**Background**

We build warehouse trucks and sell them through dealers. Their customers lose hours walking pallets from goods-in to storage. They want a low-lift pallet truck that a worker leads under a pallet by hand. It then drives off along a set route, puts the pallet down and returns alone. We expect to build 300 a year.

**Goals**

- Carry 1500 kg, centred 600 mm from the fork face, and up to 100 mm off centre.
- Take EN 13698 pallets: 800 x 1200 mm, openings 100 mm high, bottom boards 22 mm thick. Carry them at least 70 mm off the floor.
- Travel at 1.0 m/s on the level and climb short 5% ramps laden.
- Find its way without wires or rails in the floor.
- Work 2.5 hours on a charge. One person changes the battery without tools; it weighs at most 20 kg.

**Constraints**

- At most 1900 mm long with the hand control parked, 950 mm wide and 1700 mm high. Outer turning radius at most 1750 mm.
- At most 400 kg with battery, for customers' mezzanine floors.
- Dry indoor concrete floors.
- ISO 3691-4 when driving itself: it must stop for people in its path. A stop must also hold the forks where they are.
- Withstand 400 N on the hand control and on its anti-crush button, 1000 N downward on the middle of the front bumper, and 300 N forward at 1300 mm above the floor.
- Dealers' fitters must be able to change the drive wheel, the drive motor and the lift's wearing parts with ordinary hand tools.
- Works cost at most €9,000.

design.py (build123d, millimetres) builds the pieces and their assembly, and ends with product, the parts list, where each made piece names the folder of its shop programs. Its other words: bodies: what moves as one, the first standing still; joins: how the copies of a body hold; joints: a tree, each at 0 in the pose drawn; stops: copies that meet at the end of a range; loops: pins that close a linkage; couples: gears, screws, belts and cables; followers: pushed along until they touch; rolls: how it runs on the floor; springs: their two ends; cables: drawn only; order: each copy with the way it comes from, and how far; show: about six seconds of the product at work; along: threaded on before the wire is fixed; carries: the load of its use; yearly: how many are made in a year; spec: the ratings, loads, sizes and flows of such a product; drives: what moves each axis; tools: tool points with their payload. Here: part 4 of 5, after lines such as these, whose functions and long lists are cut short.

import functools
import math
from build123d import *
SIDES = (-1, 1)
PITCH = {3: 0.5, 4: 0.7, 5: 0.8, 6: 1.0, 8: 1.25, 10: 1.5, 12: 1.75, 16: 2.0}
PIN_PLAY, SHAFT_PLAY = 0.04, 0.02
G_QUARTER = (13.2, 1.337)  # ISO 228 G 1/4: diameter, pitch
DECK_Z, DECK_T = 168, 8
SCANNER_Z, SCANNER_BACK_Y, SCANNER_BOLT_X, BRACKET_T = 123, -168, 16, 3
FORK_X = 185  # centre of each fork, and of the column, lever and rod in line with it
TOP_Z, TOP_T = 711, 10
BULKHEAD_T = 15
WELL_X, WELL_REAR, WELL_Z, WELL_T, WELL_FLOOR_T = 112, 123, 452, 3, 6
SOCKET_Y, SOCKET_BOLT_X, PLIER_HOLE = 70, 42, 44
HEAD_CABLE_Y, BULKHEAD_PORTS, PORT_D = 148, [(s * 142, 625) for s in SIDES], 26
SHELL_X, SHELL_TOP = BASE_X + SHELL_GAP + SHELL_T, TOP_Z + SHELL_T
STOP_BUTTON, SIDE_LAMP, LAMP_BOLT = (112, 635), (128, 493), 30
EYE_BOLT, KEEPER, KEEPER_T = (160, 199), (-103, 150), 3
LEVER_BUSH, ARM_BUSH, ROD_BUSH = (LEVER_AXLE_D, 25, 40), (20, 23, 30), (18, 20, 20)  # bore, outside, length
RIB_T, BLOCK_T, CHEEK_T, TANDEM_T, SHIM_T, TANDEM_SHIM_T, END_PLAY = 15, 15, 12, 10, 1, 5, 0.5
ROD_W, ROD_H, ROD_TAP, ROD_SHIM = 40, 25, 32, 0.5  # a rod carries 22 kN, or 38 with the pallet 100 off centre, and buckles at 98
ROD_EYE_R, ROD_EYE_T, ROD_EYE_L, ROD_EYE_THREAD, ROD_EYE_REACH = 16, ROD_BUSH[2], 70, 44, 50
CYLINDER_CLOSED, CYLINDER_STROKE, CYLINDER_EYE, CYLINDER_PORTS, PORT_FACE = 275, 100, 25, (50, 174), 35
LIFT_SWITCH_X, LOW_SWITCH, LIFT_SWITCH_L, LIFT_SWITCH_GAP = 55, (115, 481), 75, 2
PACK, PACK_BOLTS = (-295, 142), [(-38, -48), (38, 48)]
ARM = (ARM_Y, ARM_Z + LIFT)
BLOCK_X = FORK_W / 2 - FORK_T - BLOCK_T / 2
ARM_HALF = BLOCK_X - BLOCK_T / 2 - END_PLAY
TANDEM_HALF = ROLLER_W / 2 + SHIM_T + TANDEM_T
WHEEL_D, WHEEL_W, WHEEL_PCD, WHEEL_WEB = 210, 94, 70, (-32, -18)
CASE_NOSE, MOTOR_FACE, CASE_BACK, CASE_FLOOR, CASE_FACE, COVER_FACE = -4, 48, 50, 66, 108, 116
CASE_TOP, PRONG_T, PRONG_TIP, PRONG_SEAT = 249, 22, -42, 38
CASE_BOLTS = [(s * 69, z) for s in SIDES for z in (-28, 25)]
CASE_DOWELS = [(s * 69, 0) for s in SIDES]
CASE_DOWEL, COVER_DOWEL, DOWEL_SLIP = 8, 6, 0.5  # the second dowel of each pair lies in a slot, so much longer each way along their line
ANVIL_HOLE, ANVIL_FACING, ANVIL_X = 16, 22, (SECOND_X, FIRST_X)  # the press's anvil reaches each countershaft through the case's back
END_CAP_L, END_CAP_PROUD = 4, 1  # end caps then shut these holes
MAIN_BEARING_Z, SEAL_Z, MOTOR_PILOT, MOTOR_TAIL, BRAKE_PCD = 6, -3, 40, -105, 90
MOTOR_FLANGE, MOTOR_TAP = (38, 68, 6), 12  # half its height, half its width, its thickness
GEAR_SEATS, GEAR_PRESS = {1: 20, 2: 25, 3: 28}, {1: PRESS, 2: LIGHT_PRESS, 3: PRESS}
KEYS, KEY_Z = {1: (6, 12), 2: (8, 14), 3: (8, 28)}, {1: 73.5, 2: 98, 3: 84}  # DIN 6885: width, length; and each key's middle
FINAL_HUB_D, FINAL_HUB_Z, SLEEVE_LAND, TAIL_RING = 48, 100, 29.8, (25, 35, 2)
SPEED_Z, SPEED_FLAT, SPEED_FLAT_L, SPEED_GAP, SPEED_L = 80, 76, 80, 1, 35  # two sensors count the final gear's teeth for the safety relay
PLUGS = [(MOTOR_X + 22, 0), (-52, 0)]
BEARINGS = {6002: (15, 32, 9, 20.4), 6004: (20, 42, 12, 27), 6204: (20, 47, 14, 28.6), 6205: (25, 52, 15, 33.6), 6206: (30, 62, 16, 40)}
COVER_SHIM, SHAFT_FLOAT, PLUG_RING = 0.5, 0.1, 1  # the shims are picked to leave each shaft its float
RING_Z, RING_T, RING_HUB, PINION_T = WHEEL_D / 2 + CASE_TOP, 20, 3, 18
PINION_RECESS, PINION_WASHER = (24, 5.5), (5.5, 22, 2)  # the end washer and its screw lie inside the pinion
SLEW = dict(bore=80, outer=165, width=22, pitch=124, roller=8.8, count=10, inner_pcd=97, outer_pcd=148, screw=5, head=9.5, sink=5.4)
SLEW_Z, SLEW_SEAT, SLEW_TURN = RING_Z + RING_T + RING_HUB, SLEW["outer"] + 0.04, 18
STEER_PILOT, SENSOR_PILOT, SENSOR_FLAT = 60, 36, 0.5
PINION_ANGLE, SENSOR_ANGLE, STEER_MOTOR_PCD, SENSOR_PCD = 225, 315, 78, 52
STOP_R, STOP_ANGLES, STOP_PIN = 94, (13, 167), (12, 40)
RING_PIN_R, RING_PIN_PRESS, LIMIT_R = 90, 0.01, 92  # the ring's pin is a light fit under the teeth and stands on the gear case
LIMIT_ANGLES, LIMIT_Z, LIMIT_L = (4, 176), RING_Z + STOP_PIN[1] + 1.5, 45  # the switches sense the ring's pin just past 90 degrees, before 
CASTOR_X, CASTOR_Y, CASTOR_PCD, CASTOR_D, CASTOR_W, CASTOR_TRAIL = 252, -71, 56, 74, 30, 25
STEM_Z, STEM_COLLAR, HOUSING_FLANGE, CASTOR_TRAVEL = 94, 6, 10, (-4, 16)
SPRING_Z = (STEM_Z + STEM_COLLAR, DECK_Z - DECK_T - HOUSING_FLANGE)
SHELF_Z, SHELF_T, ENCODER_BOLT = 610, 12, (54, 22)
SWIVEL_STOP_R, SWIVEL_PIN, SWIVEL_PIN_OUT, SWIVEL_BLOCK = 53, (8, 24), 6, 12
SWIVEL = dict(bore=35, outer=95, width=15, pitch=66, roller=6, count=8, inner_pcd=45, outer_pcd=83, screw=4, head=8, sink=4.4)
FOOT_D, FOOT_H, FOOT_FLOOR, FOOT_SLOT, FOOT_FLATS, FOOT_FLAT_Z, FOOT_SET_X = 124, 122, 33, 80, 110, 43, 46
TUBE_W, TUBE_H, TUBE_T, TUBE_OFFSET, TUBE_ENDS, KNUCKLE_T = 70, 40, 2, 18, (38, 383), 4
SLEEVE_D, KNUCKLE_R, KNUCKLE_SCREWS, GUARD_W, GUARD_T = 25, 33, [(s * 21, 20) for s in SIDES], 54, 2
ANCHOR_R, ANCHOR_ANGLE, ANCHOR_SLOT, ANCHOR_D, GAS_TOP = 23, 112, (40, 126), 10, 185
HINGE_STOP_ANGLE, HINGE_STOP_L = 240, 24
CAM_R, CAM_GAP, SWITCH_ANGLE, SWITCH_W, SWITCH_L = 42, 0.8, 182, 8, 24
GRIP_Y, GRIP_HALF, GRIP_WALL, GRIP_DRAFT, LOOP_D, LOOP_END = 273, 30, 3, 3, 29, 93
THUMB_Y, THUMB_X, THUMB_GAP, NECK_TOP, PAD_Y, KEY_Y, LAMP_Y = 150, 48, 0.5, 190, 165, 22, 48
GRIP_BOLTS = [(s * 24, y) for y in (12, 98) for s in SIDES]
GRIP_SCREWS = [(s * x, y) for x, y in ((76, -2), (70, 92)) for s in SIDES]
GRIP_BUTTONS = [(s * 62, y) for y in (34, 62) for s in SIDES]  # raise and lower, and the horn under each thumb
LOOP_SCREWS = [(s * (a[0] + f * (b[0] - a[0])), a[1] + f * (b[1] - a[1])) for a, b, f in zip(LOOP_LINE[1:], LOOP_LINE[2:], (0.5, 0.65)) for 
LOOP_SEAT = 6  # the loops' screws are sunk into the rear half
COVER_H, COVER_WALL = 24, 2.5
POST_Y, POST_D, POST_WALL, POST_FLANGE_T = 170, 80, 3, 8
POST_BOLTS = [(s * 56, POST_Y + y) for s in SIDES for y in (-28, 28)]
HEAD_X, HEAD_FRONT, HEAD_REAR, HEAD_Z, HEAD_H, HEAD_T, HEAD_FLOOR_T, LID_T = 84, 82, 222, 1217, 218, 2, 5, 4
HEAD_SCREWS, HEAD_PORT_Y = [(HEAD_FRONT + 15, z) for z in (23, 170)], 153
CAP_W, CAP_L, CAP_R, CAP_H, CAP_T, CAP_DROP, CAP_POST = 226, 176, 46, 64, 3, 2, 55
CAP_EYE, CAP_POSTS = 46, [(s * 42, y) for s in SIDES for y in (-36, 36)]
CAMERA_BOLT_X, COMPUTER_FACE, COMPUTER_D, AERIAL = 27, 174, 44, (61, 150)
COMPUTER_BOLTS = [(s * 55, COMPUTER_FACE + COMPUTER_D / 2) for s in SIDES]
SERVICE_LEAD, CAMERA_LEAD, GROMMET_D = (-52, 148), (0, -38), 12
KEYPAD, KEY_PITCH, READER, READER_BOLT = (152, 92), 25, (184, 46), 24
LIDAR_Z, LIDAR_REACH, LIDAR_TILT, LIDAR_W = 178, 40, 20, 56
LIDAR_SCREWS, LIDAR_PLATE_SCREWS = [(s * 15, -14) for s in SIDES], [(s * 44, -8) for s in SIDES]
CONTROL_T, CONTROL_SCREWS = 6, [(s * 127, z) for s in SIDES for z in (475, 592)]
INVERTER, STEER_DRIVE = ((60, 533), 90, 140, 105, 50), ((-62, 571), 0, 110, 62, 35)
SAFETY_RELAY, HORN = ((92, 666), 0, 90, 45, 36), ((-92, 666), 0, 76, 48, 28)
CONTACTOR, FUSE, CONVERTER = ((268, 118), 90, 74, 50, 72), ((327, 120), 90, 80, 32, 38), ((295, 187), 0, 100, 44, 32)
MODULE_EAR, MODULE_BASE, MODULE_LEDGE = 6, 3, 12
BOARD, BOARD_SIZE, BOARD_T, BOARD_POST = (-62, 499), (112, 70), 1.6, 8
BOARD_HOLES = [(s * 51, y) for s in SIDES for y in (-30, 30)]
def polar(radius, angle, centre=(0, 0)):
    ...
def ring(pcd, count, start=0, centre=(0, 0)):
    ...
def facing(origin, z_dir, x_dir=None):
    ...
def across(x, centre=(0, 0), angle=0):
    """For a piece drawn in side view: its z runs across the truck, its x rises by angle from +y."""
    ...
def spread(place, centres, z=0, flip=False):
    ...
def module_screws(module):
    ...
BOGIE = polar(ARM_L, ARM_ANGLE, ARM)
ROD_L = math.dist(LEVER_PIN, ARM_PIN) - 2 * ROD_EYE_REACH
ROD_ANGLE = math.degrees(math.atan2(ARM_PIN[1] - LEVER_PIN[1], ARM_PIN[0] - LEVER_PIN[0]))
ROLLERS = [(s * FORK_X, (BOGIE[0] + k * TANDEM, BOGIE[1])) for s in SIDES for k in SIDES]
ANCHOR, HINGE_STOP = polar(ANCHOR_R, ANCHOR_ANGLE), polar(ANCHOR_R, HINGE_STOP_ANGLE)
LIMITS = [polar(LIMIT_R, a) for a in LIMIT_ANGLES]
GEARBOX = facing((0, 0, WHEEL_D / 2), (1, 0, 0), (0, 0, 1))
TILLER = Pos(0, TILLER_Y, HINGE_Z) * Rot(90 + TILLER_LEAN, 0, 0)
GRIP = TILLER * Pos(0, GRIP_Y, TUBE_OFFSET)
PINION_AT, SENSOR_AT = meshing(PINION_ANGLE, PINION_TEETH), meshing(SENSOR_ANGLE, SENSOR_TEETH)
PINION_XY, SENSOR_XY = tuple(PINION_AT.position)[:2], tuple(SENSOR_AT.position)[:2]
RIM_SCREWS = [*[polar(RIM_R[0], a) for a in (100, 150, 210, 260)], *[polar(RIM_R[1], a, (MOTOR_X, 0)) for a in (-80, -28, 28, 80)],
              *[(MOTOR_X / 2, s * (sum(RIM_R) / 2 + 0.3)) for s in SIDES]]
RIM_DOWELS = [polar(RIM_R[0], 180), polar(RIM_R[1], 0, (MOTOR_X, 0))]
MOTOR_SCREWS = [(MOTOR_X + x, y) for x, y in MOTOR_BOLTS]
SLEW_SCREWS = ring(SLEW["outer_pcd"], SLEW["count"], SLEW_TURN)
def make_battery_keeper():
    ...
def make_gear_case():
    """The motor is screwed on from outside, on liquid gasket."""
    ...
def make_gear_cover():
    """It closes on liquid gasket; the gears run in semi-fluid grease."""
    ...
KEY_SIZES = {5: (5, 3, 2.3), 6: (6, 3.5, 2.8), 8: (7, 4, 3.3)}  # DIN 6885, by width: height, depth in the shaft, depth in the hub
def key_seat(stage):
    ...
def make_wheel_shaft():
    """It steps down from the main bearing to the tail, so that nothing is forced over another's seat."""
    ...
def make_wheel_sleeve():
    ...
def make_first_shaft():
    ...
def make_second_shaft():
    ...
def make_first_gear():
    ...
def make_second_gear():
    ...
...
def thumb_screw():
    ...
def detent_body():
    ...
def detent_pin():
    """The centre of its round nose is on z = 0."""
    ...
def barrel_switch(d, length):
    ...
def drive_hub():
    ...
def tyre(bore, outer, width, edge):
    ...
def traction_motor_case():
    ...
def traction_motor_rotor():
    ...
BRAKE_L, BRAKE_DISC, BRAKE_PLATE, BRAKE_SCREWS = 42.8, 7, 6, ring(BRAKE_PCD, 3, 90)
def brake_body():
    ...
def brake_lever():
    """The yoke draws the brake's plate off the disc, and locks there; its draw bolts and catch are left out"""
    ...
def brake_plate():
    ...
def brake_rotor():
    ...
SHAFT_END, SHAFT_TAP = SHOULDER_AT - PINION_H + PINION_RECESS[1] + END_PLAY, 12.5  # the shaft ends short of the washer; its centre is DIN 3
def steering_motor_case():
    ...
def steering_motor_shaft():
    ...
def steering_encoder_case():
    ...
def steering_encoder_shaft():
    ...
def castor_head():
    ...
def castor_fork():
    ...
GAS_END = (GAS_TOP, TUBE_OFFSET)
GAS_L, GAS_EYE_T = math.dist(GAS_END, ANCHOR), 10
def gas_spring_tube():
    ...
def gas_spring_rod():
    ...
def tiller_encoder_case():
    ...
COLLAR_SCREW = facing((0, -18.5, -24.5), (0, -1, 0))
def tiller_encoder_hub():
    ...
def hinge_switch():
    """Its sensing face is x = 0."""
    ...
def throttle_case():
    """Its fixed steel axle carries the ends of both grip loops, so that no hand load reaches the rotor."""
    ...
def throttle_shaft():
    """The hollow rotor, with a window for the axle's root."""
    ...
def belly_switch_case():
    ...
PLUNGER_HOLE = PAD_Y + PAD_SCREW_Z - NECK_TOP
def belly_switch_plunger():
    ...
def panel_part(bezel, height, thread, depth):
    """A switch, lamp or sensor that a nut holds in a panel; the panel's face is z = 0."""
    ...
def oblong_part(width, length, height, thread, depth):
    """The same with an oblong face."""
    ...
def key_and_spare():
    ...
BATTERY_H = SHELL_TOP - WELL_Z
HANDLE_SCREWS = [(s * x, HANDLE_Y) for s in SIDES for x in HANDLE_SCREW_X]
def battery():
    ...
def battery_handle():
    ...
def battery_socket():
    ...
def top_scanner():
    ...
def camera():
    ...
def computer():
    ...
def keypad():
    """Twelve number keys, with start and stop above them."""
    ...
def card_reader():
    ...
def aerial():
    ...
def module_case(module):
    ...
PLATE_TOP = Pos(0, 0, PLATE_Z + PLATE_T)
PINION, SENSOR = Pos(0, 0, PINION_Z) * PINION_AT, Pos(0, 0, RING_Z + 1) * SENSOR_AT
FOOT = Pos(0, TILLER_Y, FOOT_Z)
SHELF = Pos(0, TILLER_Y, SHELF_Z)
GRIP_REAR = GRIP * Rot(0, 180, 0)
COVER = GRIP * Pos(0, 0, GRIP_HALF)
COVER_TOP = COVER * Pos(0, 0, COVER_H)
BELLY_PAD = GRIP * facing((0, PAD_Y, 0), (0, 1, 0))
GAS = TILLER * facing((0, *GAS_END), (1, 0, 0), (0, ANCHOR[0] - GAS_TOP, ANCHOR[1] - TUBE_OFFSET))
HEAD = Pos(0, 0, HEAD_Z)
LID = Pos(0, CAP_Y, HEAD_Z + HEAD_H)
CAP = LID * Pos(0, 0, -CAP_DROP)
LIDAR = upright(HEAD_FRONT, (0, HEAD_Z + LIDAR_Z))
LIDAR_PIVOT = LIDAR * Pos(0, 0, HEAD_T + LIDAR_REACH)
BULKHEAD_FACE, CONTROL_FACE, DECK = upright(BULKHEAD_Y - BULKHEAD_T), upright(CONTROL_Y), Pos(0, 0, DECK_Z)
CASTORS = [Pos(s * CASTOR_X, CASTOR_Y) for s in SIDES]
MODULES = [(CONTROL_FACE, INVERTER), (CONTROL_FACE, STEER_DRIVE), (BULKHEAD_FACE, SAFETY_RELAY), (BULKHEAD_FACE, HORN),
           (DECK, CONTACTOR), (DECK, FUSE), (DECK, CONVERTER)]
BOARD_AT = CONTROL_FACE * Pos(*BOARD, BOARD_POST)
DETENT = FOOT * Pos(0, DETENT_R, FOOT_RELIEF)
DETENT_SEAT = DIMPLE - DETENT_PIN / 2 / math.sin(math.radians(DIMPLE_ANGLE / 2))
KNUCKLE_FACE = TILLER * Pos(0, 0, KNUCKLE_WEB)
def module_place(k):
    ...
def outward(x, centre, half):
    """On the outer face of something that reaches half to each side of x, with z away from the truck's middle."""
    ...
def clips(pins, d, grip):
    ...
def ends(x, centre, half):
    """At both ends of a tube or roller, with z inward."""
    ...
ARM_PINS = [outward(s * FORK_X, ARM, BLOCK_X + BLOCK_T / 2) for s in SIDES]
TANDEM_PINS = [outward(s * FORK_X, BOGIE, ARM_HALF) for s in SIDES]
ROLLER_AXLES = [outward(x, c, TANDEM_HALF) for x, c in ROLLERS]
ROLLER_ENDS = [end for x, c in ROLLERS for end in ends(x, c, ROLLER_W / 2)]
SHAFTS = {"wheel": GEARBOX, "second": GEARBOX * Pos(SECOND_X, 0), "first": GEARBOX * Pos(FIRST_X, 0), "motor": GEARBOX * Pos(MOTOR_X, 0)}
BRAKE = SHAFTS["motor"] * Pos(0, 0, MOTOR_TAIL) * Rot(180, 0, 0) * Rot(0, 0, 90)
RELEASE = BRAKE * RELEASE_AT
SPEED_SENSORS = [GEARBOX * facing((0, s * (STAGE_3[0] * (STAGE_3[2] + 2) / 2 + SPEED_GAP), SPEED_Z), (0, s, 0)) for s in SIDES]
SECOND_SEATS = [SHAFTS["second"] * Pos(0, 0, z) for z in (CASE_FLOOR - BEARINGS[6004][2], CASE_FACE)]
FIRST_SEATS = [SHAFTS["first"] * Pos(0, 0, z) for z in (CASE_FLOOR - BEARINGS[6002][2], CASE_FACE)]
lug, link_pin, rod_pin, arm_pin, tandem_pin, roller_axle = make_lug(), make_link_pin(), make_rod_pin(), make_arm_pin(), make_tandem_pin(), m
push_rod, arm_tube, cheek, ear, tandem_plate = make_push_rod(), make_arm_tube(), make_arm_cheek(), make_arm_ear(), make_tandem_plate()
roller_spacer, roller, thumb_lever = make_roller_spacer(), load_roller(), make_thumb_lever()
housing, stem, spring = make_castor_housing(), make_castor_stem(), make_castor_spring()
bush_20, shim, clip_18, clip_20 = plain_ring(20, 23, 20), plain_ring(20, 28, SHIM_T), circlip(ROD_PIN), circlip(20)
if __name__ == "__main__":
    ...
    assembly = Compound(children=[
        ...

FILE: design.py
        *[place * plain_ring(*ARM_BUSH) for s in SIDES for place in ends(s * FORK_X, ARM, ARM_HALF)],  # Arm bush
        *[place * arm_pin for place in ARM_PINS],  # Arm pin
        *[place * clip_20 for place in clips(ARM_PINS, 20, 2 * BLOCK_X + BLOCK_T)],  # Arm clip
        *[place * tandem_pin for place in TANDEM_PINS],  # Tandem pin
        *[place * clip_20 for place in clips(TANDEM_PINS, 20, 2 * ARM_HALF)],  # Tandem clip
        *[place * plain_ring(20, 28, TANDEM_SHIM_T) for s in SIDES for place in ends(s * FORK_X, BOGIE, ARM_HALF - CHEEK_T - END_PLAY / 2)],  # Tandem shim
        *[across(s * FORK_X + k * (TANDEM_HALF - TANDEM_T / 2), BOGIE) * tandem_plate for s in SIDES for k in SIDES],  # Tandem plate
        *[place * plain_ring(20, 23, TANDEM_T) for s in SIDES for place in ends(s * FORK_X, BOGIE, TANDEM_HALF)],  # Tandem bush
        *[place * roller_axle for place in ROLLER_AXLES],  # Roller axle
        *[place * clip_20 for place in clips(ROLLER_AXLES, 20, 2 * TANDEM_HALF)],  # Roller clip
        *[across(x, c) * roller for x, c in ROLLERS],  # Roller
        *[place * bearing_outer(6204) for place in ROLLER_ENDS],  # Roller bearing outer
        *[place * bearing_inner(6204) for place in ROLLER_ENDS],  # Roller bearing inner
        *[place * Pos(0, 0, BEARINGS[6204][2]) * roller_spacer for place in ROLLER_ENDS[::2]],  # Roller spacer
        *[place * Pos(0, 0, -SHIM_T) * shim for place in ROLLER_ENDS],  # Roller shim

        Pos(0, 0, SLEW_Z + SLEW["width"]) * Rot(180, 0, 0) * Rot(0, 0, SLEW_TURN) * crossed_outer(SLEW),  # Slewing outer-1
        Pos(0, 0, SLEW_Z) * Rot(0, 0, SLEW_TURN) * crossed_inner(SLEW),  # Slewing inner-1
        *[place * cap_screw(5, 30) for place in spread(Pos(), SLEW_SCREWS, SLEW_Z + SLEW["sink"], True)],  # Slewing screw
        Pos(0, 0, RING_Z) * make_steering_ring(),  # Steering ring-1
        *[place * cap_screw(5, 30) for place in spread(Pos(), ring(SLEW["inner_pcd"], SLEW["count"], SLEW_TURN), RING_Z + 6, True)],  # Ring screw
        Pos(0, -RING_PIN_R, RING_Z) * hardened_dowel(*STOP_PIN),  # Ring pin-1
        *[PLATE_TOP * Pos(*polar(STOP_R, a)) * Rot(180, 0, 0) * hardened_dowel(*STOP_PIN) for a in STOP_ANGLES],  # Steering stop
        *[Pos(*c, LIMIT_Z) * barrel_switch(8, LIMIT_L) for c in LIMITS],  # Limit switch
        *[PLATE_TOP * Pos(*c) * nut(8, 13, 4) for c in LIMITS],  # Limit nut
        PLATE_TOP * Pos(*PINION_XY) * Rot(0, 0, 45) * steering_motor_case(),  # Steering motor-1
        PLATE_TOP * PINION_AT * steering_motor_shaft(),  # Steering shaft-1
        PINION * make_steering_pinion(),  # Steering pinion-1
        PINION * Pos(0, 0, PINION_RECESS[1] - PINION_WASHER[2]) * plain_ring(*PINION_WASHER),  # Pinion washer-1
        PINION * Pos(0, 0, PINION_RECESS[1] - PINION_WASHER[2]) * Rot(180, 0, 0) * button_screw(5, 12),  # Pinion screw-1
        *[place * cap_screw(5, 20) for place in spread(PLATE_TOP, ring(STEER_MOTOR_PCD, 4, 45, PINION_XY), 8)],  # Steering screw
        PLATE_TOP * Pos(*SENSOR_XY) * steering_encoder_case(),  # Steering encoder-1
        PLATE_TOP * SENSOR_AT * steering_encoder_shaft(),  # Encoder shaft-1
        SENSOR * make_sensor_pinion(),  # Sensor pinion-1
        SENSOR * SENSOR_SCREW * Pos(0, 0, -SENSOR_FLAT) * set_screw(4, 8),  # Sensor set screw-1
        *[place * cap_screw(4, 12) for place in spread(PLATE_TOP, ring(SENSOR_PCD, 2, 45, SENSOR_XY), 3)],  # Encoder screw

        GEARBOX * make_gear_case(),  # Gear case-1
        GEARBOX * make_gear_cover(),  # Gear cover-1
        *[place * cap_screw(10, 40) for place in spread(Pos(), [(z, y) for y, z in CASE_BOLTS], RING_Z - PRONG_T, True)],  # Case screw
        *[Pos(z, y, RING_Z - 12) * dowel(CASE_DOWEL, 24) for y, z in CASE_DOWELS],  # Case dowel
        *[place * cap_screw(6, 20) for place in spread(GEARBOX, RIM_SCREWS, COVER_FACE)],  # Cover screw
        *[place * dowel(COVER_DOWEL, 16) for place in spread(GEARBOX, RIM_DOWELS, CASE_FACE - 9)],  # Cover dowel
        *[place * sealing_ring() for place in spread(GEARBOX, PLUGS, COVER_FACE)],  # Plug ring
        *[place * screw_plug() for place in spread(GEARBOX, PLUGS, COVER_FACE + PLUG_RING)],  # Oil plug
        SHAFTS["wheel"] * Pos(0, 0, CASE_FACE + BEARINGS[6205][2] + SHAFT_FLOAT) * cover_shim(42, 6205),  # Tail shim-1
        SHAFTS["second"] * Pos(0, 0, CASE_FACE + BEARINGS[6004][2] + SHAFT_FLOAT) * cover_shim(30, 6004),  # Second shim-1
        SHAFTS["first"] * Pos(0, 0, CASE_FACE + BEARINGS[6002][2] + SHAFT_FLOAT) * cover_shim(22, 6002),  # First shim-1
        GEARBOX * Pos(0, 0, SEAL_Z) * lip_seal(),  # Shaft seal-1
        *[GEARBOX * Pos(x, 0, CASE_BACK - END_CAP_PROUD) * end_cap() for x in ANVIL_X],  # End cap
        GEARBOX * make_wheel_shaft(),  # Wheel shaft-1
        GEARBOX * Pos(0, 0, MAIN_BEARING_Z) * bearing_outer(6206),  # Main bearing outer-1
        GEARBOX * Pos(0, 0, MAIN_BEARING_Z) * bearing_inner(6206),  # Main bearing inner-1
        GEARBOX * Pos(0, 0, CASE_FACE) * bearing_outer(6205),  # Tail bearing outer-1
        GEARBOX * Pos(0, 0, CASE_FACE) * bearing_inner(6205),  # Tail bearing inner-1
        GEARBOX * Pos(0, 0, MAIN_BEARING_Z + BEARINGS[6206][2]) * make_wheel_sleeve(),  # Wheel sleeve-1
        GEARBOX * make_final_gear(),  # Final gear-1
        GEARBOX * key_seat(3) * parallel_key(3),  # Final key-1
        GEARBOX * Pos(0, 0, FINAL_HUB_Z + 0.05) * circlip(GEAR_SEATS[3]),  # Gear clip-1
        GEARBOX * Pos(0, 0, CASE_FACE - TAIL_RING[2]) * plain_ring(TAIL_RING[0] + 0.1, *TAIL_RING[1:]),  # Tail ring-1
        *[place * barrel_switch(8, SPEED_L) for place in SPEED_SENSORS],  # Speed sensor
        *[GEARBOX * facing((0, s * SPEED_FLAT, SPEED_Z), (0, s, 0)) * nut(8, 13, 4) for s in SIDES],  # Speed nut
        SHAFTS["second"] * make_second_shaft(),  # Second shaft-1
        SHAFTS["second"] * make_second_gear(),  # Second gear-1
        SHAFTS["second"] * key_seat(2) * parallel_key(2),  # Second key-1
        *[place * bearing_outer(6004) for place in SECOND_SEATS],  # Second bearing outer
        *[place * bearing_inner(6004) for place in SECOND_SEATS],  # Second bearing inner
        SHAFTS["first"] * make_first_shaft(),  # First shaft-1
        SHAFTS["first"] * make_first_gear(),  # First gear-1
        SHAFTS["first"] * key_seat(1) * parallel_key(1),  # First key-1
        *[place * bearing_outer(6002) for place in FIRST_SEATS],  # First bearing outer
        *[place * bearing_inner(6002) for place in FIRST_SEATS],  # First bearing inner
        SHAFTS["motor"] * traction_motor_case(),  # Traction motor-1
        SHAFTS["motor"] * traction_motor_rotor(),  # Traction rotor-1
        *[place * cap_screw(6, 16) for place in spread(GEARBOX, MOTOR_SCREWS, MOTOR_FACE - MOTOR_FLANGE[2], True)],  # Motor screw
        BRAKE * brake_body(),  # Brake-1
        BRAKE * brake_plate(),  # Brake plate-1
        BRAKE * brake_rotor(),  # Brake disc-1
        RELEASE * brake_lever(),  # Brake lever-1
        *[place * cap_screw(5, 50) for place in spread(BRAKE, BRAKE_SCREWS, BRAKE_L)],  # Brake screw
        GEARBOX * drive_hub(),  # Drive hub-1
        GEARBOX * tyre(170, WHEEL_D, WHEEL_W, 8),  # Drive tyre-1
        *[place * cap_screw(10, 25) for place in spread(GEARBOX, ring(WHEEL_PCD, 5), WHEEL_WEB[0], True)],  # Wheel screw

        *[at * Pos(0, 0, DECK_Z - DECK_T) * housing for at in CASTORS],  # Castor housing
        *[at * Pos(0, 0, z) * bush_20 for at in CASTORS for z in (SPRING_Z[0] + CASTOR_TRAVEL[1] + 1, DECK_Z - 22)],  # Castor bush
        *[place * button_screw(8, 16) for at in CASTORS for place in spread(at, ring(CASTOR_PCD, 6), DECK_Z)],  # Castor screw
        *[at * Pos(0, 0, SPRING_Z[0]) * spring for at in CASTORS],  # Castor spring
        *[at * Pos(0, 0, STEM_Z) * stem for at in CASTORS],  # Castor stem
        *[at * Pos(0, 0, STEM_Z + STEM_SHOULDER) * plain_ring(13, 37, 3) for at in CASTORS],  # Castor washer
        *[at * Pos(0, 0, STEM_Z + STEM_SHOULDER + 3) * nut(12, 18, 14.4) for at in CASTORS],  # Castor nut
        *[at * Pos(0, 0, STEM_Z) * castor_head() for at in CASTORS],  # Castor head
        *[at * castor_fork() for at in CASTORS],  # Castor fork
        *[at * across(0, (CASTOR_TRAIL, CASTOR_D / 2)) * tyre(10.1, CASTOR_D, CASTOR_W, 5) for at in CASTORS],  # Castor wheel

        SHELF * Pos(0, 0, SHELF_T) * crossed_outer(SWIVEL),  # Swivel outer-1
        SHELF * Pos(0, 0, SHELF_T) * Rot(0, 0, 22.5) * crossed_inner(SWIVEL),  # Swivel inner-1
        *[place * cap_screw(4, 20) for place in spread(FOOT, ring(SWIVEL["outer_pcd"], SWIVEL["count"]), -SWIVEL["sink"])],  # Swivel screw
        FOOT * make_tiller_foot(),  # Tiller foot-1
        *[place * cap_screw(4, 40) for place in spread(FOOT, ring(SWIVEL["inner_pcd"], SWIVEL["count"], 22.5), FOOT_FLOOR - 5)],  # Foot screw
        FOOT * Pos(0, -SWIVEL_STOP_R, SWIVEL_PIN[1] - SWIVEL_PIN_OUT) * Rot(180, 0, 0) * hardened_dowel(*SWIVEL_PIN),  # Swivel stop-1
        DETENT * Pos(0, 0, -1) * detent_body(),  # Detent-1
        DETENT * Pos(0, 0, DETENT_SEAT) * detent_pin(),  # Detent pin-1
        *[FOOT * place * hinge_switch() for place in FOOT_SWITCHES],  # Hinge switch
        *[FOOT * place * plain_ring(3.2, 7, 0.5) for place in SWITCH_SEATS],  # Switch washer
        *[FOOT * place * Pos(0, 0, 0.5) * button_screw(3, 20) for place in SWITCH_SEATS],  # Switch screw
        SHELF * tiller_encoder_case(),  # Tiller encoder-1
        SHELF * tiller_encoder_hub(),  # Encoder hub-1
        SHELF * COLLAR_SCREW * Pos(0, 0, -0.03) * set_screw(4, 6),  # Hub set screw-1
        *[place * cap_screw(4, 12) for place in spread(SHELF, [(s * ENCODER_BOLT[0], ENCODER_BOLT[1]) for s in SIDES], -3, True)],  # Shelf screw
        TILLER * across(0) * make_hinge_pin(),  # Hinge pin-1
        FOOT * Pos(FOOT_SET_X, 0, FOOT_HINGE[1] + (16 - PIN_PLAY) / 2 + 8) * set_screw(6, 8),  # Hinge set screw-1
        TILLER * across(-FOOT_FLATS / 2, ANCHOR) * dowel(ANCHOR_D - SHAFT_PLAY, FOOT_FLATS),  # Anchor pin-1
        FOOT * Pos(FOOT_SET_X, FOOT_ANCHOR[0], FOOT_ANCHOR[1] + (ANCHOR_D - SHAFT_PLAY) / 2 + 16) * set_screw(6, 16),  # Anchor set screw-1
        *[TILLER * outward(s * (FOOT_FLATS / 2 - HINGE_STOP_L), HINGE_STOP, 0) * hardened_dowel(ANCHOR_D, HINGE_STOP_L) for s in SIDES],  # Hinge stop
        TILLER * make_knuckle(),  # Knuckle-1
        TILLER * across(0) * make_hinge_sleeve(),  # Hinge sleeve-1
        *[TILLER * place * plain_ring(16, 18, 20) for place in ends(0, (0, 0), FOOT_SLOT / 2 - END_PLAY)],  # Hinge bush
        TILLER * Pos(0, 0, TUBE_OFFSET) * make_tiller_arm(),  # Tiller arm-1
        KNUCKLE_FACE * make_knuckle_guard(),  # Knuckle guard-1
        *[place * button_screw(5, 8) for place in spread(KNUCKLE_FACE, KNUCKLE_SCREWS, GUARD_T)],  # Guard screw
        GAS * gas_spring_tube(),  # Gas spring tube-1
        GAS * gas_spring_rod(),  # Gas spring rod-1
        TILLER * across(-37.5, GAS_END) * slotted_pin(ANCHOR_D, 75),  # Spring pin-1
        *[TILLER * outward(s * (GAS_EYE_T + END_PLAY) / 2, c, 0) * plain_ring(10.3, 14, 27.5) for c in (GAS_END, ANCHOR) for s in SIDES],  # Spring spacer
        GRIP * make_front_grip(),  # Front grip-1
        GRIP_REAR * make_rear_grip(),  # Rear grip-1
        COVER * make_switch_cover(),  # Switch cover-1
        *[place * tapping_screw(70) for place in spread(GRIP_REAR, GRIP_BOLTS, GRIP_HALF)],  # Grip bolt
        *[place * tapping_screw(45) for place in spread(GRIP_REAR, GRIP_SCREWS, GRIP_HALF)],  # Grip screw
        *[place * tapping_screw(16) for place in spread(GRIP_REAR, LOOP_SCREWS, LOOP_SEAT)],  # Loop screw
        *[place * panel_part(20, 4, 16, 22) for place in spread(GRIP_REAR, GRIP_BUTTONS, GRIP_HALF)],  # Grip button
        *[place * nut(16, 19, 3) for place in spread(GRIP_REAR, GRIP_BUTTONS, GRIP_HALF - GRIP_WALL - 3)],  # Button nut
        COVER_TOP * Pos(0, KEY_Y) * panel_part(30, 5, 19, 30),  # Key switch-1
        COVER_TOP * Pos(0, KEY_Y, -COVER_WALL - 3) * nut(19, 22, 3),  # Key nut-1

        COVER_TOP * Pos(0, KEY_Y, 5) * key_and_spare(),  # Key-1
        COVER_TOP * Pos(0, LAMP_Y) * oblong_part(26, 14, 4, 8, 16),  # Tiller lamp-1
        COVER_TOP * Pos(0, LAMP_Y, -COVER_WALL - 2) * nut(8, 10, 2),  # Lamp nut-1
        GRIP * Pos(0, THUMB_Y) * throttle_case(),  # Throttle-1
        GRIP * Pos(0, THUMB_Y) * throttle_shaft(),  # Throttle shaft-1
        *[GRIP * outward(s * THUMB_X, (THUMB_Y, 0), 0) * thumb_lever for s in SIDES],  # Thumb lever
        GRIP * facing((0, NECK_TOP, 0), (0, 1, 0)) * belly_switch_case(),  # Belly switch-1
        GRIP * facing((0, NECK_TOP, 0), (0, 1, 0)) * belly_switch_plunger(),  # Belly plunger-1
        BELLY_PAD * make_belly_pad(),  # Belly pad-1
        BELLY_PAD * facing((0, PAD_BOSS - 0.17, PAD_SCREW_Z), (0, 1, 0)) * cap_screw(3, 10),  # Pad screw-1

        Pos(0, 0, SHELL_TOP) * make_post_flange(),  # Post flange-1
        Pos(0, POST_Y, SHELL_TOP + POST_FLANGE_T) * make_post(),  # Post-1
        *[place * cap_screw(8, 20) for place in spread(Pos(), POST_BOLTS, SHELL_TOP + POST_FLANGE_T)],  # Post screw
        HEAD * make_head_floor(),  # Head floor-1
        HEAD * make_head_box(),  # Head box-1
        LID * make_head_lid(),  # Head lid-1
        HEAD * make_head_front(),  # Head front-1
        *[HEAD * facing((s * (HEAD_X - 2 * HEAD_T), *c), (-s, 0, 0)) * clinch_nut(4) for s in SIDES for c in HEAD_SCREWS],  # Head nut
        *[place * clinch_nut(4) for place in spread(LIDAR, LIDAR_SCREWS + LIDAR_PLATE_SCREWS, -HEAD_T, True)],  # Lidar nut
        *[HEAD * outward(s * HEAD_X, c, 0) * cap_screw(4, 8) for s in SIDES for c in HEAD_SCREWS],  # Head screw
        HEAD * Pos(0, 0, HEAD_FLOOR_T) * computer(),  # Computer-1
        *[place * cap_screw(5, 12) for place in spread(HEAD, COMPUTER_BOLTS, 0, True)],  # Computer screw
        HEAD * outward(HEAD_X, KEYPAD, 0) * keypad(),  # Keypad-1
        HEAD * outward(-HEAD_X, READER, 0) * card_reader(),  # Card reader-1
        *[HEAD * facing((HEAD_T - HEAD_X, READER[0], READER[1] + s * READER_BOLT), (1, 0, 0)) * cap_screw(4, 8) for s in SIDES],  # Reader screw
        HEAD * Pos(*SERVICE_LEAD) * grommet(HEAD_FLOOR_T),  # Floor grommet-1
        LID * Pos(*CAMERA_LEAD) * grommet(LID_T),  # Lid grommet-1
        LIDAR * Pos(0, 0, -HEAD_T) * grommet(3 * HEAD_T),  # Front grommet-1
        HEAD * Pos(*AERIAL) * Rot(180, 0, 0) * aerial(),  # Aerial-1
        LIDAR * make_lidar_plate(),  # Lidar plate-1
        LIDAR * Pos(0, 0, HEAD_T) * make_lidar_bracket(),  # Lidar bracket-1
        *[place * cap_screw(4, 8) for place in spread(LIDAR, LIDAR_SCREWS, 2 * HEAD_T) + spread(LIDAR, LIDAR_PLATE_SCREWS, HEAD_T)],  # Lidar screw
        LIDAR_PIVOT * Rot(LIDAR_TILT, 0, 0) * top_scanner(),  # Top scanner-1
        *[LIDAR_PIVOT * outward(s * LIDAR_W / 2, (0, 0), HEAD_T) * cap_screw(4, 8) for s in SIDES],  # Pivot screw
        LID * Pos(0, 0, LID_T) * camera(),  # Camera-1
        *[place * cap_screw(4, 8) for place in spread(LID, [(s * CAMERA_BOLT_X, 0) for s in SIDES], LID_T + 4)],  # Camera screw
        *[place * standoff(4, 7, CAP_POST, 6) for place in spread(LID, CAP_POSTS, LID_T)],  # Cap post
        CAP * make_cap(),  # Cap-1
        CAP * Pos(0, 0, CAP_H - CAP_T - 2) * barrel_switch(58, 2),  # Window-1
        *[place * button_screw(4, 10) for place in spread(CAP, CAP_POSTS, CAP_H)],  # Cap screw

        Pos(0, SOCKET_Y, WELL_Z) * battery_socket(),  # Battery socket-1
        *[Pos(s * SOCKET_BOLT_X, SOCKET_Y, WELL_Z + 4) * cap_screw(5, 10) for s in SIDES],  # Socket screw
        Pos(0, 0, WELL_Z) * battery(),  # Battery-1
        Pos(0, 0, SHELL_TOP) * battery_handle(),  # Battery handle-1
        *[place * button_screw(5, 12) for place in spread(Pos(), HANDLE_SCREWS, SHELL_TOP + 4)],  # Handle screw
        Pos(*KEEPER, SHELL_TOP) * make_battery_keeper(),  # Battery keeper-1
        Pos(*KEEPER, SHELL_TOP + KEEPER_T) * thumb_screw(),  # Keeper screw-1
        BULKHEAD_FACE * make_control_plate(),  # Control plate-1
        *[place * cap_screw(6, 16) for place in spread(CONTROL_FACE, CONTROL_SCREWS)],  # Plate screw
        module_place(0) * module_case(INVERTER),  # Traction inverter-1
        module_place(1) * module_case(STEER_DRIVE),  # Steering drive-1
        module_place(2) * module_case(SAFETY_RELAY),  # Safety relay-1
        module_place(3) * module_case(HORN),  # Horn-1
        module_place(4) * module_case(CONTACTOR),  # Contactor-1
        module_place(5) * module_case(FUSE),  # Main fuse-1
        module_place(6) * module_case(CONVERTER),  # Converter-1
        *[place * cap_screw(4, 8) for face, module in MODULES for place in spread(face, module_screws(module), MODULE_BASE)],  # Module screw
        *[place * standoff(3, 5.5, BOARD_POST, 5) for place in spread(BOARD_AT, BOARD_HOLES, -BOARD_POST)],  # Board post
        BOARD_AT * make_vehicle_board(),  # Vehicle board-1
        *[place * cap_screw(3, 6) for place in spread(BOARD_AT, BOARD_HOLES, BOARD_T)],  # Board screw
    ])


# ---------------------------------------------------------------- product

def copies(name, first, last=None):
    """Name-1 to Name-first, or Name-first to Name-last."""
    return [f"{name}-{k}" for k in (range(1, first + 1) if last is None else range(first, last + 1))]


def pair(name, k):
    """The two copies that belong to side or roller k."""
    return copies(name, 2 * k - 1, 2 * k)


def one(*names):
    return [f"{name}-1" for name in names]


def made(material, finish, *names, **more):
    return {name: {"folder": name.lower().replace(" ", "_"), "material": material, "finish": finish, **more} for name in names}


def bought(what, material=None, finish=None, grams=None, **more):
    entry = {"bought": what, "material": material, "finish": finish, "grams": grams, **more}
    return {key: value for key, value in entry.items() if value is not None}


def thread(d, start, end, pitch=None, male=False):
    return {"male": male, "d": d, "pitch": pitch or PITCH[d], "from": list(start), "to": list(end)}


def threads(d, centres, z0, z1, pitch=None, male=False):
    return [thread(d, (*c, z0), (*c, z1), pitch, male) for c in centres]


def stud(d, pitch, depth):
    return threads(d, [(0, 0)], -depth, 0, pitch, True)


def panel_nut(what, d, pitch, height, grams):
    return bought(what, "brass", "zinc steel", grams, threads=threads(d, [(0, 0)], 0, height, pitch))


def point(place, x=0, y=0, z=0):
    return [round(v, 3) for v in (place * Pos(x, y, z)).position]


def way(place, x=0, y=0, z=0):
    return [round(v, 6) for v in (place * Pos(x, y, z)).position - place.position]


def hinge(name, on, at, axis=(1, 0, 0), **more):
    return {"name": name, "type": "hinge", "on": on, "moves": name, "at": list(at), "axis": list(axis), **more}


def slide(name, on, at, axis, travel, **more):
    return {"name": name, "type": "slide", "on": on, "moves": name, "at": list(at), "axis": list(axis), "range": list(travel), **more}


def put(names, direction=None, travel=60):
    step = {"put": [names] if isinstance(names, str) else names}
    return {**step, "from": list(direction), "travel": travel} if direction else step


def put_by(names, *moves):
    return {**put(names), "path": [list(move) for move in moves]}


def group(name, *steps):
    return {"group": name, "steps": list(steps)}


def joined(how, firsts, seconds):
    """Joins copy by copy; a single copy is joined to each of the others."""
    firsts, seconds = ([x] if isinstance(x, str) else x for x in (firsts, seconds))
    return [[a, seconds[k * len(seconds) // len(firsts)], how] for k, a in enumerate(firsts)]


UP, DOWN, LEFT, RIGHT, FRONT, REAR = (0, 0, 1), (0, 0, -1), (-1, 0, 0), (1, 0, 0), (0, -1, 0), (0, 1, 0)
NAMES, OUT, IN = {1: "left", 2: "right"}, {1: LEFT, 2: RIGHT}, {1: RIGHT, 2: LEFT}
ALONG, BACK, FACE, BEHIND = way(TILLER, y=1), way(TILLER, y=-1), way(TILLER, z=1), way(TILLER, z=-1)
ROD_WAY, ROD_BACK = (0, *polar(1, ROD_ANGLE)), (0, *polar(-1, ROD_ANGLE))
BLACK, RED = "#17181a paint", "#d0141e plastic"
TRACTION = "AC traction motor 24 V 0.9 kW 3000 rpm 2.9 N m, with encoder and 17-tooth pinion shaft"
BRAKE_NAME = "spring-applied brake 8 N m, 24 V, bore 14, 103 x 42.8, with lockable hand release"
STEERING = "servo gear motor 24 V 400 W with encoder, 35:1 planetary gearbox, 40 N m"
ENCODER = "two-channel multi-turn absolute safety encoder 36 mm, 12 + 12 bit without battery, 8 mm shaft with flat, CANopen Safety"
CYLINDER = "hydraulic cylinder 40/25 x 100, eye ends for 20 mm pins, 180 bar"
SLEWING = "bolted crossed roller bearing 80 x 165 x 22, static 50.9 kN"
SWIVELLING = "bolted crossed roller bearing 35 x 95 x 15, static 22.3 kN"
WHEEL = "polyurethane drive wheel 210 x 94 on a cast-iron centre, 5 holes, 1000 kg"
CASTOR = "swivel castor with M12 stem and polyurethane wheel 74 x 30, 150 kg"
GAS_SPRING = "gas spring with eyes 10/22, stroke 40, length 197, 750 N, oil-damped to extend at 0.03 m/s"
HOLLOW_ENCODER = "two-channel hollow-shaft absolute safety encoder 58 mm, bore 25 with set-screw collar, CANopen Safety"
THROTTLE = "spring-centred Hall throttle sensor 5 V, two opposed tracks of 0.5 to 4.5 V, hollow rotor on a fixed 12 mm steel axle"
PLUNGER = "spring plunger M12 x 28, acetal pin, socket, 12 to 53 N"
MODE = "flat push button 28 x 48 for a 16 mm hole, 24 V 1 A, 1 NO + 1 NC"
BELLY = "spring-return plunger switch 24 V, 1 NO + 1 NC, 6 mm travel"
STOP = "emergency stop button 22 mm, 30 mm head, twist release, 2 NC, 31 mm deep"
KEY_SWITCH = "key switch 19 mm, 24 V 5 A, with two keys"
BATTERY = "plug-in lithium iron phosphate battery 24 V 60 Ah, with handle, management board, protection and thermistor"
EYE = "photoelectric sensor 24 V, M22, 62 mm bezel"
BUTTON = "push button 16 mm, 24 V 1 A, 1 NO"
PILOT = "blue pilot lamp 8 mm, 24 V 0.2 W"

PIECES = {
    **made("mild steel S235", BLACK, "Base wall", "Left deck", "Right deck", "Skirt", "Wing tie", "Front stay", "Bulkhead", "Battery well", "Well floor",
           "Top plate", "Tiller shelf", "Body shell", "Rear panel", "Battery keeper", "Bumper hoop",
           "Scanner bracket", "Knuckle", "Knuckle guard", "Hinge sleeve", "Tiller arm", "Post flange", "Post", "Head floor", "Head box", "Head lid", "Head front",
           "Lidar plate", "Lidar bracket"),
    **made("structural steel S355", BLACK, "Column", "Bearing plate", "Cross beam", "Lug", "Back wall", "Fork", "Fork nose", "Fork stiffener", "Pivot block",
           "Wall rib", "Stop pad", "Lever tube", "Lever plate", "Upper link", "Arm tube", "Arm cheek", "Arm ear", "Tandem plate", "Swivel block",
           "Front strut", "Corner strut", "Side strut", "Entry skid", "Ram lug", "Ram boss"),
    **made("structural steel S355", BLACK, "Push rod", threads=threads(16, [(0, 0)], 0, ROD_TAP) + threads(16, [(0, 0)], ROD_L, ROD_L - ROD_TAP)),
    **made("alloy steel 42CrMo4", "zinc steel", "Link pin", "Cylinder pin", "Ram pin", "Rod pin", "Arm pin", "Tandem pin", "Roller axle", "Lever axle", "Hinge pin",
           "Castor stem"),
    **made("alloy steel 42CrMo4", "zinc steel", "Rod eye", threads=threads(16, [(0, 0)], ROD_EYE_L, ROD_EYE_L - ROD_EYE_THREAD, male=True)),
    **made("alloy steel 42CrMo4", "blackened steel", "Wheel shaft", "Steering ring", "Steering pinion", "Sensor pinion"),
    **made("case-hardening steel 16MnCr5", "ground steel", "First shaft", "Second shaft", "First gear", "Second gear", "Final gear"),
    **made("free-cutting steel 11SMnPb30", "zinc steel", "Roller spacer", "Wheel sleeve", "Castor housing"),
    **made("cast iron", "#2c2e31 paint", "Gear case", "Gear cover"),
    **made("spring steel", "blackened steel", "Castor spring"),
    **made("aluminium 6061-T6", BLACK, "Tiller foot"),
    **made("aluminium 6061-T6", "aluminium", "Control plate"),
    **made("ABS", RED, "Hood", "Cap", "Belly pad", "Thumb lever"),
    **made("ABS", "#56626b plastic", "Switch cover"),
    **made("PA6-GF30", "#1c1d1f plastic", "Front grip", "Rear grip"),
    **made("FR4", "green", "Vehicle board"),
    **made("structural steel S355", BLACK, "Bearer", "Stay bar"),
    **made("mild steel S235", BLACK, "Slot guard", "Guard rail"),
    **{name: bought(size) for size, names in {
        "ISO4762 M3x6": ["Board screw"], "ISO4762 M3x10": ["Pad screw"],
        "ISO4762 M4x8": ["Head screw", "Reader screw", "Camera screw", "Module screw"],
        "ISO4762 M4x10": ["Lamp screw"], "ISO4762 M4x12": ["Encoder screw", "Shelf screw"], "ISO4762 M4x20": ["Swivel screw"], "ISO4762 M4x40": ["Foot screw"],
        "ISO4762 M5x10": ["Socket screw"], "ISO4762 M5x12": ["Computer screw"], "ISO4762 M5x20": ["Steering screw"],
        "ISO4762 M5x30": ["Slewing screw", "Ring screw"], "ISO4762 M5x50": ["Brake screw"], "ISO4762 M6x16": ["Plate screw", "Motor screw"],
        "ISO4762 M6x20": ["Cover screw"], "ISO4762 M8x20": ["Post screw"], "ISO4762 M10x25": ["Pack screw", "Wheel screw"],
        "ISO4762 M10x40": ["Case screw", "Bearer screw"], "ISO7380 M4x6": ["Rail screw"], "ISO7380 M4x10": ["Cap screw"], "ISO7380 M5x10": ["Scanner screw"],
        "ISO7380 M5x12": ["Pinion screw"], "ISO7380 M6x16": ["Shell screw"], "ISO4035 M12x1": ["Switch nut"], "ISO4035 M8x1": ["Limit nut", "Speed nut"],
        "ISO7089 M3": ["Switch washer"],
        "ISO4026 M4x6": ["Hub set screw"], "ISO4026 M4x8": ["Sensor set screw"], "ISO4026 M6x8": ["Hinge set screw"],
        "ISO4026 M6x10": ["Ram set screw"], "ISO4026 M6x16": ["Anchor set screw", "Axle set screw"],
        "TAPPING 4.2x70": ["Grip bolt"], "TAPPING 4.2x45": ["Grip screw"], "TAPPING 4.2x16": ["Loop screw"], "ISO4035 M16": ["Rod nut"], "ISO7040 M12": ["Castor nut"],
        "CLINCH M4": ["Head nut", "Lidar nut"], "CLINCH M5": ["Bracket nut"], "ISO2338 6x16": ["Cover dowel"], "ISO2338 8x24": ["Case dowel"],
        "BEARING 6204": ["Roller bearing outer", "Roller bearing inner"], "BEARING 6205": ["Tail bearing outer", "Tail bearing inner"],
        "BEARING 6004": ["Second bearing outer", "Second bearing inner"], "BEARING 6002": ["First bearing outer", "First bearing inner"]}.items() for name in names},
    **{name: bought(size, finish="zinc steel") for size, names in {
        "ISO4762 M4x8": ["Lidar screw", "Pivot screw"], "ISO7380 M3x20": ["Switch screw"], "ISO7380 M5x8": ["Guard screw"], "ISO7380 M5x12": ["Handle screw"],
        "ISO7380 M5x16": ["Bracket screw"], "ISO7380 M8x16": ["Bumper screw", "Castor screw"]}.items() for name in names},
    "Hood screw": bought("ISO7380 M6x12", finish="blackened steel"),
    **{name: bought(f"hardened dowel pin {d} m6 x {length}, steel, ISO 8734", "hardened steel", "ground steel", grams) for name, (d, length), grams in
       (("Ring pin", STOP_PIN, 35), ("Steering stop", STOP_PIN, 35), ("Swivel stop", SWIVEL_PIN, 9.4), ("Hinge stop", (ANCHOR_D, HINGE_STOP_L), 15))},
    "Anchor pin": bought(f"parallel pin {ANCHOR_D} h8 x {FOOT_FLATS}, steel", "steel C45", "ground steel", 67),
    "Shell shim": bought("slotted shim 35 x 30 x 2, slot 9", "stainless steel", "stainless steel", 14),
    "Plate shim": bought("slotted shim 25 x 25 x 2, slot 11", "stainless steel", "stainless steel", 7),
    "Pinion washer": bought("shaft end washer 5.5 x 22 x 2, hardened", "hardened steel", "blackened steel", 5.6),
    "Grease nipple": bought("grease nipple M6, DIN 71412 A, straight", "steel", "zinc steel", 3.1, threads=stud(6, 1, 5.5)),
    "Detent": bought(PLUNGER, "mild steel", "blackened steel", 15.4, threads=stud(12, 1.75, 28)),
    "Detent pin": bought(PLUNGER, "acetal (POM)", "white plastic", 0.4),
    "Spring pin": bought("slotted spring pin ISO 8752 10 x 75, heavy duty", "spring steel", "blackened steel", 28),
    "Hood washer": bought("large washer ISO 7093 M6, 6.4 x 18 x 1.6", "steel", "blackened steel", 2.8),
    "Castor washer": bought("large washer ISO 7093 M12, 13 x 37 x 3", "steel", "zinc steel", 22),
    "Main bearing outer": bought("deep groove ball bearing 6206, 30 x 62 x 16", "bearing steel", "ground steel", 135),
    "Main bearing inner": bought("deep groove ball bearing 6206, 30 x 62 x 16", "bearing steel", "ground steel", 65),
    **{name: bought("wrapped composite bush 20 x 23 x 20", "steel with bronze and PTFE lining", "tin-plated steel", 15) for name in ("Link bush", "Castor bush")},
    "Arm bush": bought("wrapped composite bush 20 x 23 x 30", "steel with bronze and PTFE lining", "tin-plated steel", 23),
    "Lever bush": bought("wrapped composite bush 22 x 25 x 40", "steel with bronze and PTFE lining", "tin-plated steel", 34),
    "Tandem bush": bought("wrapped composite bush 20 x 23 x 10", "steel with bronze and PTFE lining", "tin-plated steel", 7.5),
    "Hinge bush": bought("wrapped composite bush 16 x 18 x 20", "steel with bronze and PTFE lining", "tin-plated steel", 8),
    "Rod bush": bought("wrapped composite bush 18 x 20 x 20 with grease hole and pockets, 140 MPa", "steel with bronze and POM lining", "tin-plated steel", 8),
    **{name: bought("shaft circlip DIN 471 20 x 1.2, groove 19 x 1.3", "spring steel", "blackened steel", 1.308)
       for name in ("Link clip", "Cylinder clip", "Arm clip", "Tandem clip", "Roller clip")},
    "Gear clip": bought("shaft circlip DIN 471 28 x 1.5, groove 26.6 x 1.6", "spring steel", "blackened steel", 2.7),
    "Lever clip": bought("shaft circlip DIN 471 22 x 1.2, groove 21 x 1.3", "spring steel", "blackened steel", 1.535),
    "Rod clip": bought("shaft circlip DIN 471 18 x 1.2, groove 17 x 1.3", "spring steel", "blackened steel", 1.1),
    "Roller shim": bought("shim ring DIN 988 20 x 28 x 1", "steel", "ground steel", 2.4),
    "Tail ring": bought("support ring DIN 988 25 x 35 x 2", "steel", "ground steel", 7.4),
    **{f"{name} shim": bought(f"shim ring DIN 988 {size} x {COVER_SHIM}", "steel", "ground steel", grams)
       for name, size, grams in (("Tail", "42 x 52", 2.9), ("Second", "30 x 42", 2.7), ("First", "22 x 32", 1.7))},
    "Rod shim": bought("shim ring DIN 988 18 x 25 x 0.5", "steel", "ground steel", 0.9),
    "Plug ring": bought("flat sealing ring DIN 7603 10 x 14 x 1, copper", "copper", "copper", 0.6),
    "Tandem shim": bought("hardened spacer ring 20 x 28 x 5", "steel", "ground steel", 11.8),
    "Spring spacer": bought("nylon spacer sleeve 10.3 x 14 x 27.5", "PA6", "white plastic", 2),
    **{f"{name} key": bought(f"parallel key DIN 6885 A {KEYS[k][0]} x {KEY_SIZES[KEYS[k][0]][0]} x {KEYS[k][1]}", "steel C45", "ground steel", grams)
       for k, name, grams in ((1, "First", 3), (2, "Second", 5.4), (3, "Final", 11.5))},
    "Shaft seal": bought("rotary shaft seal 35 x 52 x 7, type A, nbr", "rubber", "black rubber", 18),
    "End cap": bought(f"gearbox end cap {ANVIL_HOLE} x {END_CAP_L}, steel cup coated in nbr", "rubber", "black rubber", 2),
    "Oil plug": bought("screw plug DIN 908 M10 x 1", "steel", "zinc steel", 7, threads=stud(10, 1, 8)),
    "Eye bolt": bought("high-tensile lifting eye M8 x 13, grade 8, 400 kg", "forged alloy steel", "zinc steel", 47, threads=stud(8, 1.25, 13)),
    "Keeper screw": bought("thumb screw M6 x 16", "steel", "black plastic", 12, threads=stud(6, 1, 16)),
    **{f"{name} grommet": bought(f"grommet for a {d} mm hole in {t} mm sheet, bore {d - 5}", "rubber", "black rubber", grams) for name, d, t, grams in
       (("Floor", GROMMET_D, HEAD_FLOOR_T, 1), ("Lid", GROMMET_D, LID_T, 1), ("Front", GROMMET_D, 3 * HEAD_T, 1), ("Bulkhead", PORT_D, BULKHEAD_T, 5), ("Top", PORT_D, TOP_T, 4))},
    "Port plug": bought("ribbed plug for a 22.5 mm hole", "LDPE", "black plastic", 3),
    "Pivot plug": bought("ribbed plug for a 32 mm hole", "LDPE", "black plastic", 6),
    "Reflector": bought("self-adhesive white reflector 72 x 40", "acrylic", "#e4e6e8 plastic", 20),
    "Tube plug": bought("ribbed plug for 28 mm tube", "LDPE", "black plastic", 4),
    "Cap post": bought("hexagon standoff M4 x 55, male and female", "brass", "brass", 19, threads=stud(4, 0.7, 6) + threads(4, [(0, 0)], CAP_POST, CAP_POST - 10)),
    "Board post": bought("hexagon standoff M3 x 8, male and female", "brass", "brass", 2, threads=stud(3, 0.5, 5) + threads(3, [(0, 0)], BOARD_POST, 1.5)),
    "Slewing outer": bought(SLEWING, "bearing steel", "ground steel", 1479),
    "Slewing inner": bought(SLEWING, "bearing steel", "ground steel", 1121, threads=threads(5, ring(SLEW["inner_pcd"], SLEW["count"]), SLEW["width"], 0)),
    "Swivel outer": bought(SWIVELLING, "bearing steel", "ground steel", 371),
    "Swivel inner": bought(SWIVELLING, "bearing steel", "ground steel", 249, threads=threads(4, ring(SWIVEL["inner_pcd"], SWIVEL["count"]), SWIVEL["width"], 0)),
    "Traction motor": bought(TRACTION, "aluminium and steel", BLACK, 9200, threads=threads(5, ring(BRAKE_PCD, 3, 180), MOTOR_TAIL, MOTOR_TAIL + 12)),
    "Traction rotor": bought(TRACTION, "hardened steel", "ground steel", 330),
    "Brake": bought(BRAKE_NAME, "mild steel S235", "zinc steel", 1008),
    "Brake plate": bought(BRAKE_NAME, "mild steel S235", "nitrided grey steel", 348),
    "Brake disc": bought(BRAKE_NAME, "steel hub, aluminium disc with linings", "black linings", 144),
    "Brake lever": bought(BRAKE_NAME, "mild steel S235", "zinc steel", 80),
    "Speed sensor": bought("gear-tooth sensor M8 x 1, 24 V, two Hall tracks for speed and direction", "stainless steel", "stainless steel", 15,
                           threads=threads(8, [(0, 0)], SPEED_L, 0, 1, True)),
    "Drive hub": bought(WHEEL, "cast iron", "#2c2e31 paint", 4200),
    "Drive tyre": bought(WHEEL, "polyurethane rubber", "#c98a1c rubber", 1350),
    "Roller": bought("polyurethane load roller 85 x 70 on a steel core, seats for 6204 bearings, 600 kg", "polyurethane on steel", "#d8b53a plastic", 900),
    "Castor head": bought(CASTOR, "steel", "zinc steel", 220, threads=threads(12, [(0, 0)], 18, 0, male=True)),
    "Castor fork": bought(CASTOR, "steel", "zinc steel", 230),
    "Castor wheel": bought(CASTOR, "polyurethane on steel", "#c98a1c plastic", 320),
    "Steering motor": bought(STEERING, "aluminium and steel", BLACK, 2900),
    "Steering shaft": bought(STEERING, "steel", "ground steel", 98, threads=threads(5, [(0, 0)], SHAFT_END, SHAFT_END + SHAFT_TAP)),
    "Steering encoder": bought(ENCODER, "aluminium", "aluminium", 140),
    "Encoder shaft": bought(ENCODER, "stainless steel", "ground steel", 25),
    "Limit switch": bought("inductive proximity switch M8 x 1, 24 V", "stainless steel", "stainless steel", 20, threads=threads(8, [(0, 0)], LIMIT_L, 0, 1, True)),
    "Lift switch": bought("flush inductive proximity switch M12 x 1, 24 V, range 4 mm", "stainless steel", "stainless steel", 40,
                          threads=threads(12, [(0, 0)], 0, LIFT_SWITCH_L, 1, True)),
    "Cylinder barrel": bought(CYLINDER, "steel", BLACK, 2034, threads=threads(G_QUARTER[0], [(x, 0) for x in CYLINDER_PORTS], PORT_FACE, PORT_FACE - 12, G_QUARTER[1])),
    "Cylinder ram": bought(CYLINDER, "steel, hard chromed", "chrome", 1279),
    "Hose elbow": bought("adjustable elbow G 1/4 with its seal and the hose's union nut, 350 bar", "steel", "zinc steel", 75, threads=stud(*G_QUARTER, 10)),
    "Breather": bought("sintered breather G 1/4", "brass", "brass", 15, threads=stud(*G_QUARTER, 8)),
    "Power pack": bought("hydraulic power pack 24 V 0.8 kW, 0.5 cc gear pump, relief valve 160 bar, check and lowering valves, "
                         "pressure-compensated flow valve 7 l/min, 0.5 l tank", "aluminium and steel", "#8c9096 paint", 8500, threads=threads(10, PACK_BOLTS, 0, 20)),
    "Gas spring tube": bought(GAS_SPRING, "steel", BLACK, 130),
    "Gas spring rod": bought(GAS_SPRING, "steel", "chrome", 80),
    "Tiller encoder": bought(HOLLOW_ENCODER, "aluminium", "aluminium", 160),
    "Encoder hub": bought(HOLLOW_ENCODER, "stainless steel", "ground steel", 80, threads=[thread(4, (0, -18.5, -24.5), (0, -12.5, -24.5))]),
    "Hinge switch": bought("flush inductive switch 8 x 8 x 24, 24 V, NO + NC, 1.5 mm range, assured on within 1.2 and off beyond 4.5", "zinc", "black plastic", 8,
                           threads=threads(3, SWITCH_SCREWS, -SWITCH_W / 2, SWITCH_W / 2)),
    "Throttle": bought(THROTTLE, "PA6 and steel", "black plastic", 240),
    "Throttle shaft": bought(THROTTLE, "aluminium", "aluminium", 53),
    "Belly switch": bought(BELLY, "PA6", "black plastic", 18),
    "Belly plunger": bought(BELLY, "steel", "zinc steel", 12, threads=[thread(3, (0, 4, PLUNGER_HOLE), (0, -4, PLUNGER_HOLE))]),
    "Grip button": bought(BUTTON, "PA6", "grey plastic", 10, threads=stud(16, 1, 22)),
    "Button nut": panel_nut(BUTTON, 16, 1, 3, 2.7),
    "Mode button": bought(MODE, "PA6", "#f0b818 plastic", 15, threads=stud(16, 1, 18)),
    "Mode nut": panel_nut(MODE, 16, 1, 3, 2.7),
    "Key switch": bought(KEY_SWITCH, "zinc", "black plastic", 45, threads=stud(19, 1, 30)),
    "Key nut": panel_nut(KEY_SWITCH, 19, 1, 3, 3.4),
    "Key": bought(KEY_SWITCH, "brass", "chrome", 16),
    "Tiller lamp": bought(PILOT, "PC", "#1e55c8 plastic", 4, threads=stud(8, 0.75, 16)),
    "Lamp nut": panel_nut(PILOT, 8, 0.75, 2, 0.6),
    "Stop guard": bought("guard collar for a 22 mm emergency stop button", "PA6", "#f0b818 plastic", 14),
    "Stop button": bought(STOP, "PA6", "black plastic", 14, threads=threads(22, [(0, 0)], -13, -0.5, 1.5, True)),
    "Stop head": bought(STOP, "PA6", "red plastic", 9),
    "Stop nut": bought(STOP, "PA6", "grey plastic", 4, threads=threads(22, [(0, 0)], -8, -2, 1.5)),
    "Stop contacts": bought(STOP, "PA6", "grey plastic", 20),
    "Side lamp": bought("LED signal lamp 24 V 3 W, surface mounted", "PC", "#6d7278 plastic", 90, threads=threads(4, [(s * LAMP_BOLT, 0) for s in SIDES], 0, 9)),
    "Contact strip": bought("self-adhesive safety contact strip for 28 mm tube, two channels", "rubber EPDM", "black rubber", 420),
    "Low scanner": bought("safety laser scanner 24 V 4 W, two channels, switched fields", "aluminium and PC", "#24262a plastic", 450,
                          threads=[thread(5, (s * SCANNER_BOLT_X, 0, 0), (s * SCANNER_BOLT_X, -10, 0)) for s in SIDES]),
    "Eye sensor": bought(EYE, "stainless steel", "chrome", 120, threads=stud(22, 1.5, 28)),
    "Eye sensor nut": panel_nut(EYE, 22, 1.5, 5, 10),
    "Top scanner": bought("laser scanner 12 V 2 W", "aluminium and PC", "#24262a plastic", 190,
                          threads=[thread(4, (s * LIDAR_W / 2, 0, 0), (s * (LIDAR_W / 2 - 8), 0, 0)) for s in SIDES]),
    "Camera": bought("navigation camera with infrared ring, 5 V 2 W, USB", "aluminium", "black plastic", 110),
    "Window": bought("glass window 58 x 2", "glass", "clear", 13),
    "Computer": bought("fanless vision computer with radio, 12 V 15 W", "aluminium", "aluminium", 950, threads=threads(5, COMPUTER_BOLTS, 0, 10)),
    "Keypad": bought("self-adhesive membrane keypad, 14 keys", "PET", "#9fc6cf plastic", 25),
    "Card reader": bought("card reader 12 V 1 W", "ABS", "black plastic", 110, threads=threads(4, [(0, s * READER_BOLT) for s in SIDES], 0, 9)),
    "Aerial": bought("stub aerial 2.4 GHz, M10 x 1", "TPE", "black plastic", 20, threads=stud(10, 1, 8)),
    "Battery": bought(BATTERY, "steel case", "#2c2e31 paint", 13850, threads=threads(5, HANDLE_SCREWS, BATTERY_H, BATTERY_H - 10)),
    "Battery handle": bought(BATTERY, "PA6", "black plastic", 150),
    "Battery socket": bought("keyed blade socket for the battery, 2 x 160 A and 4 signal pins", "PBT", "grey plastic", 160),
    "Traction inverter": bought("AC motor controller 24 V 120 A with a separately fed brake output, CANopen", "aluminium and PC", "#30343a plastic", 1000),
    "Steering drive": bought("fused servo drive 24 V 20 A, 60 A peak, CANopen", "aluminium", "#30343a paint", 350),
    "Safety relay": bought("configurable two-channel safety relay 24 V with two speed inputs, muting and field selection, three 6 A contact paths, CANopen Safety",
                           "PA6", "#f0b818 plastic", 210),
    "Horn": bought("sounder 24 V 5 W", "ABS", "black plastic", 110),
    "Contactor": bought("main contactor 24 V 150 A", "PBT", "black plastic", 480),
    "Main fuse": bought("fuse holder with 150 A main fuse, 10 A control fuse and minus stud", "PBT", "black plastic", 150),
    "Converter": bought("fused DC converter 24 V to 12 V, 60 W", "aluminium", "aluminium", 260),
}

BODIES = {
    "frame": one("Base wall"),
    "steering": one("Slewing inner", "Steering ring", "Ring pin", "Gear case", "Gear cover", "Shaft seal", "Main bearing outer", "Tail bearing outer",
                    "Traction motor", "Brake", "Brake plate") + copies("Ring screw", 10) + copies("Case screw", 4) + copies("Case dowel", 2) + copies("Cover screw", 10)
    + copies("Cover dowel", 2) + copies("Oil plug", 2) + copies("Second bearing outer", 2) + copies("First bearing outer", 2) + copies("Motor screw", 4)
    + copies("Brake screw", 3) + copies("Plug ring", 2) + one("Tail shim", "Second shim", "First shim") + copies("Speed sensor", 2) + copies("Speed nut", 2)
    + copies("End cap", 2),
    "brake lever": one("Brake lever"),
    "drive wheel": one("Wheel shaft", "Main bearing inner", "Tail bearing inner", "Wheel sleeve", "Final gear", "Final key", "Gear clip", "Tail ring", "Drive hub", "Drive tyre")
    + copies("Wheel screw", 5),
    "second shaft": one("Second shaft", "Second gear", "Second key") + copies("Second bearing inner", 2),
    "first shaft": one("First shaft", "First gear", "First key") + copies("First bearing inner", 2),
    "traction rotor": one("Traction rotor", "Brake disc"),
    "steering pinion": one("Steering shaft", "Steering pinion", "Pinion washer", "Pinion screw"),
    "sensor pinion": one("Encoder shaft", "Sensor pinion", "Sensor set screw"),
    "cylinder": one("Cylinder barrel", "Hose elbow", "Breather"),
    "lift": one("Cylinder ram"),
    "lever": one("Lever tube") + copies("Lever plate", 4) + copies("Lever bush", 2) + [c for n in ("Link pin", "Link clip", "Rod pin", "Rod clip") for c in copies(n, 2)],
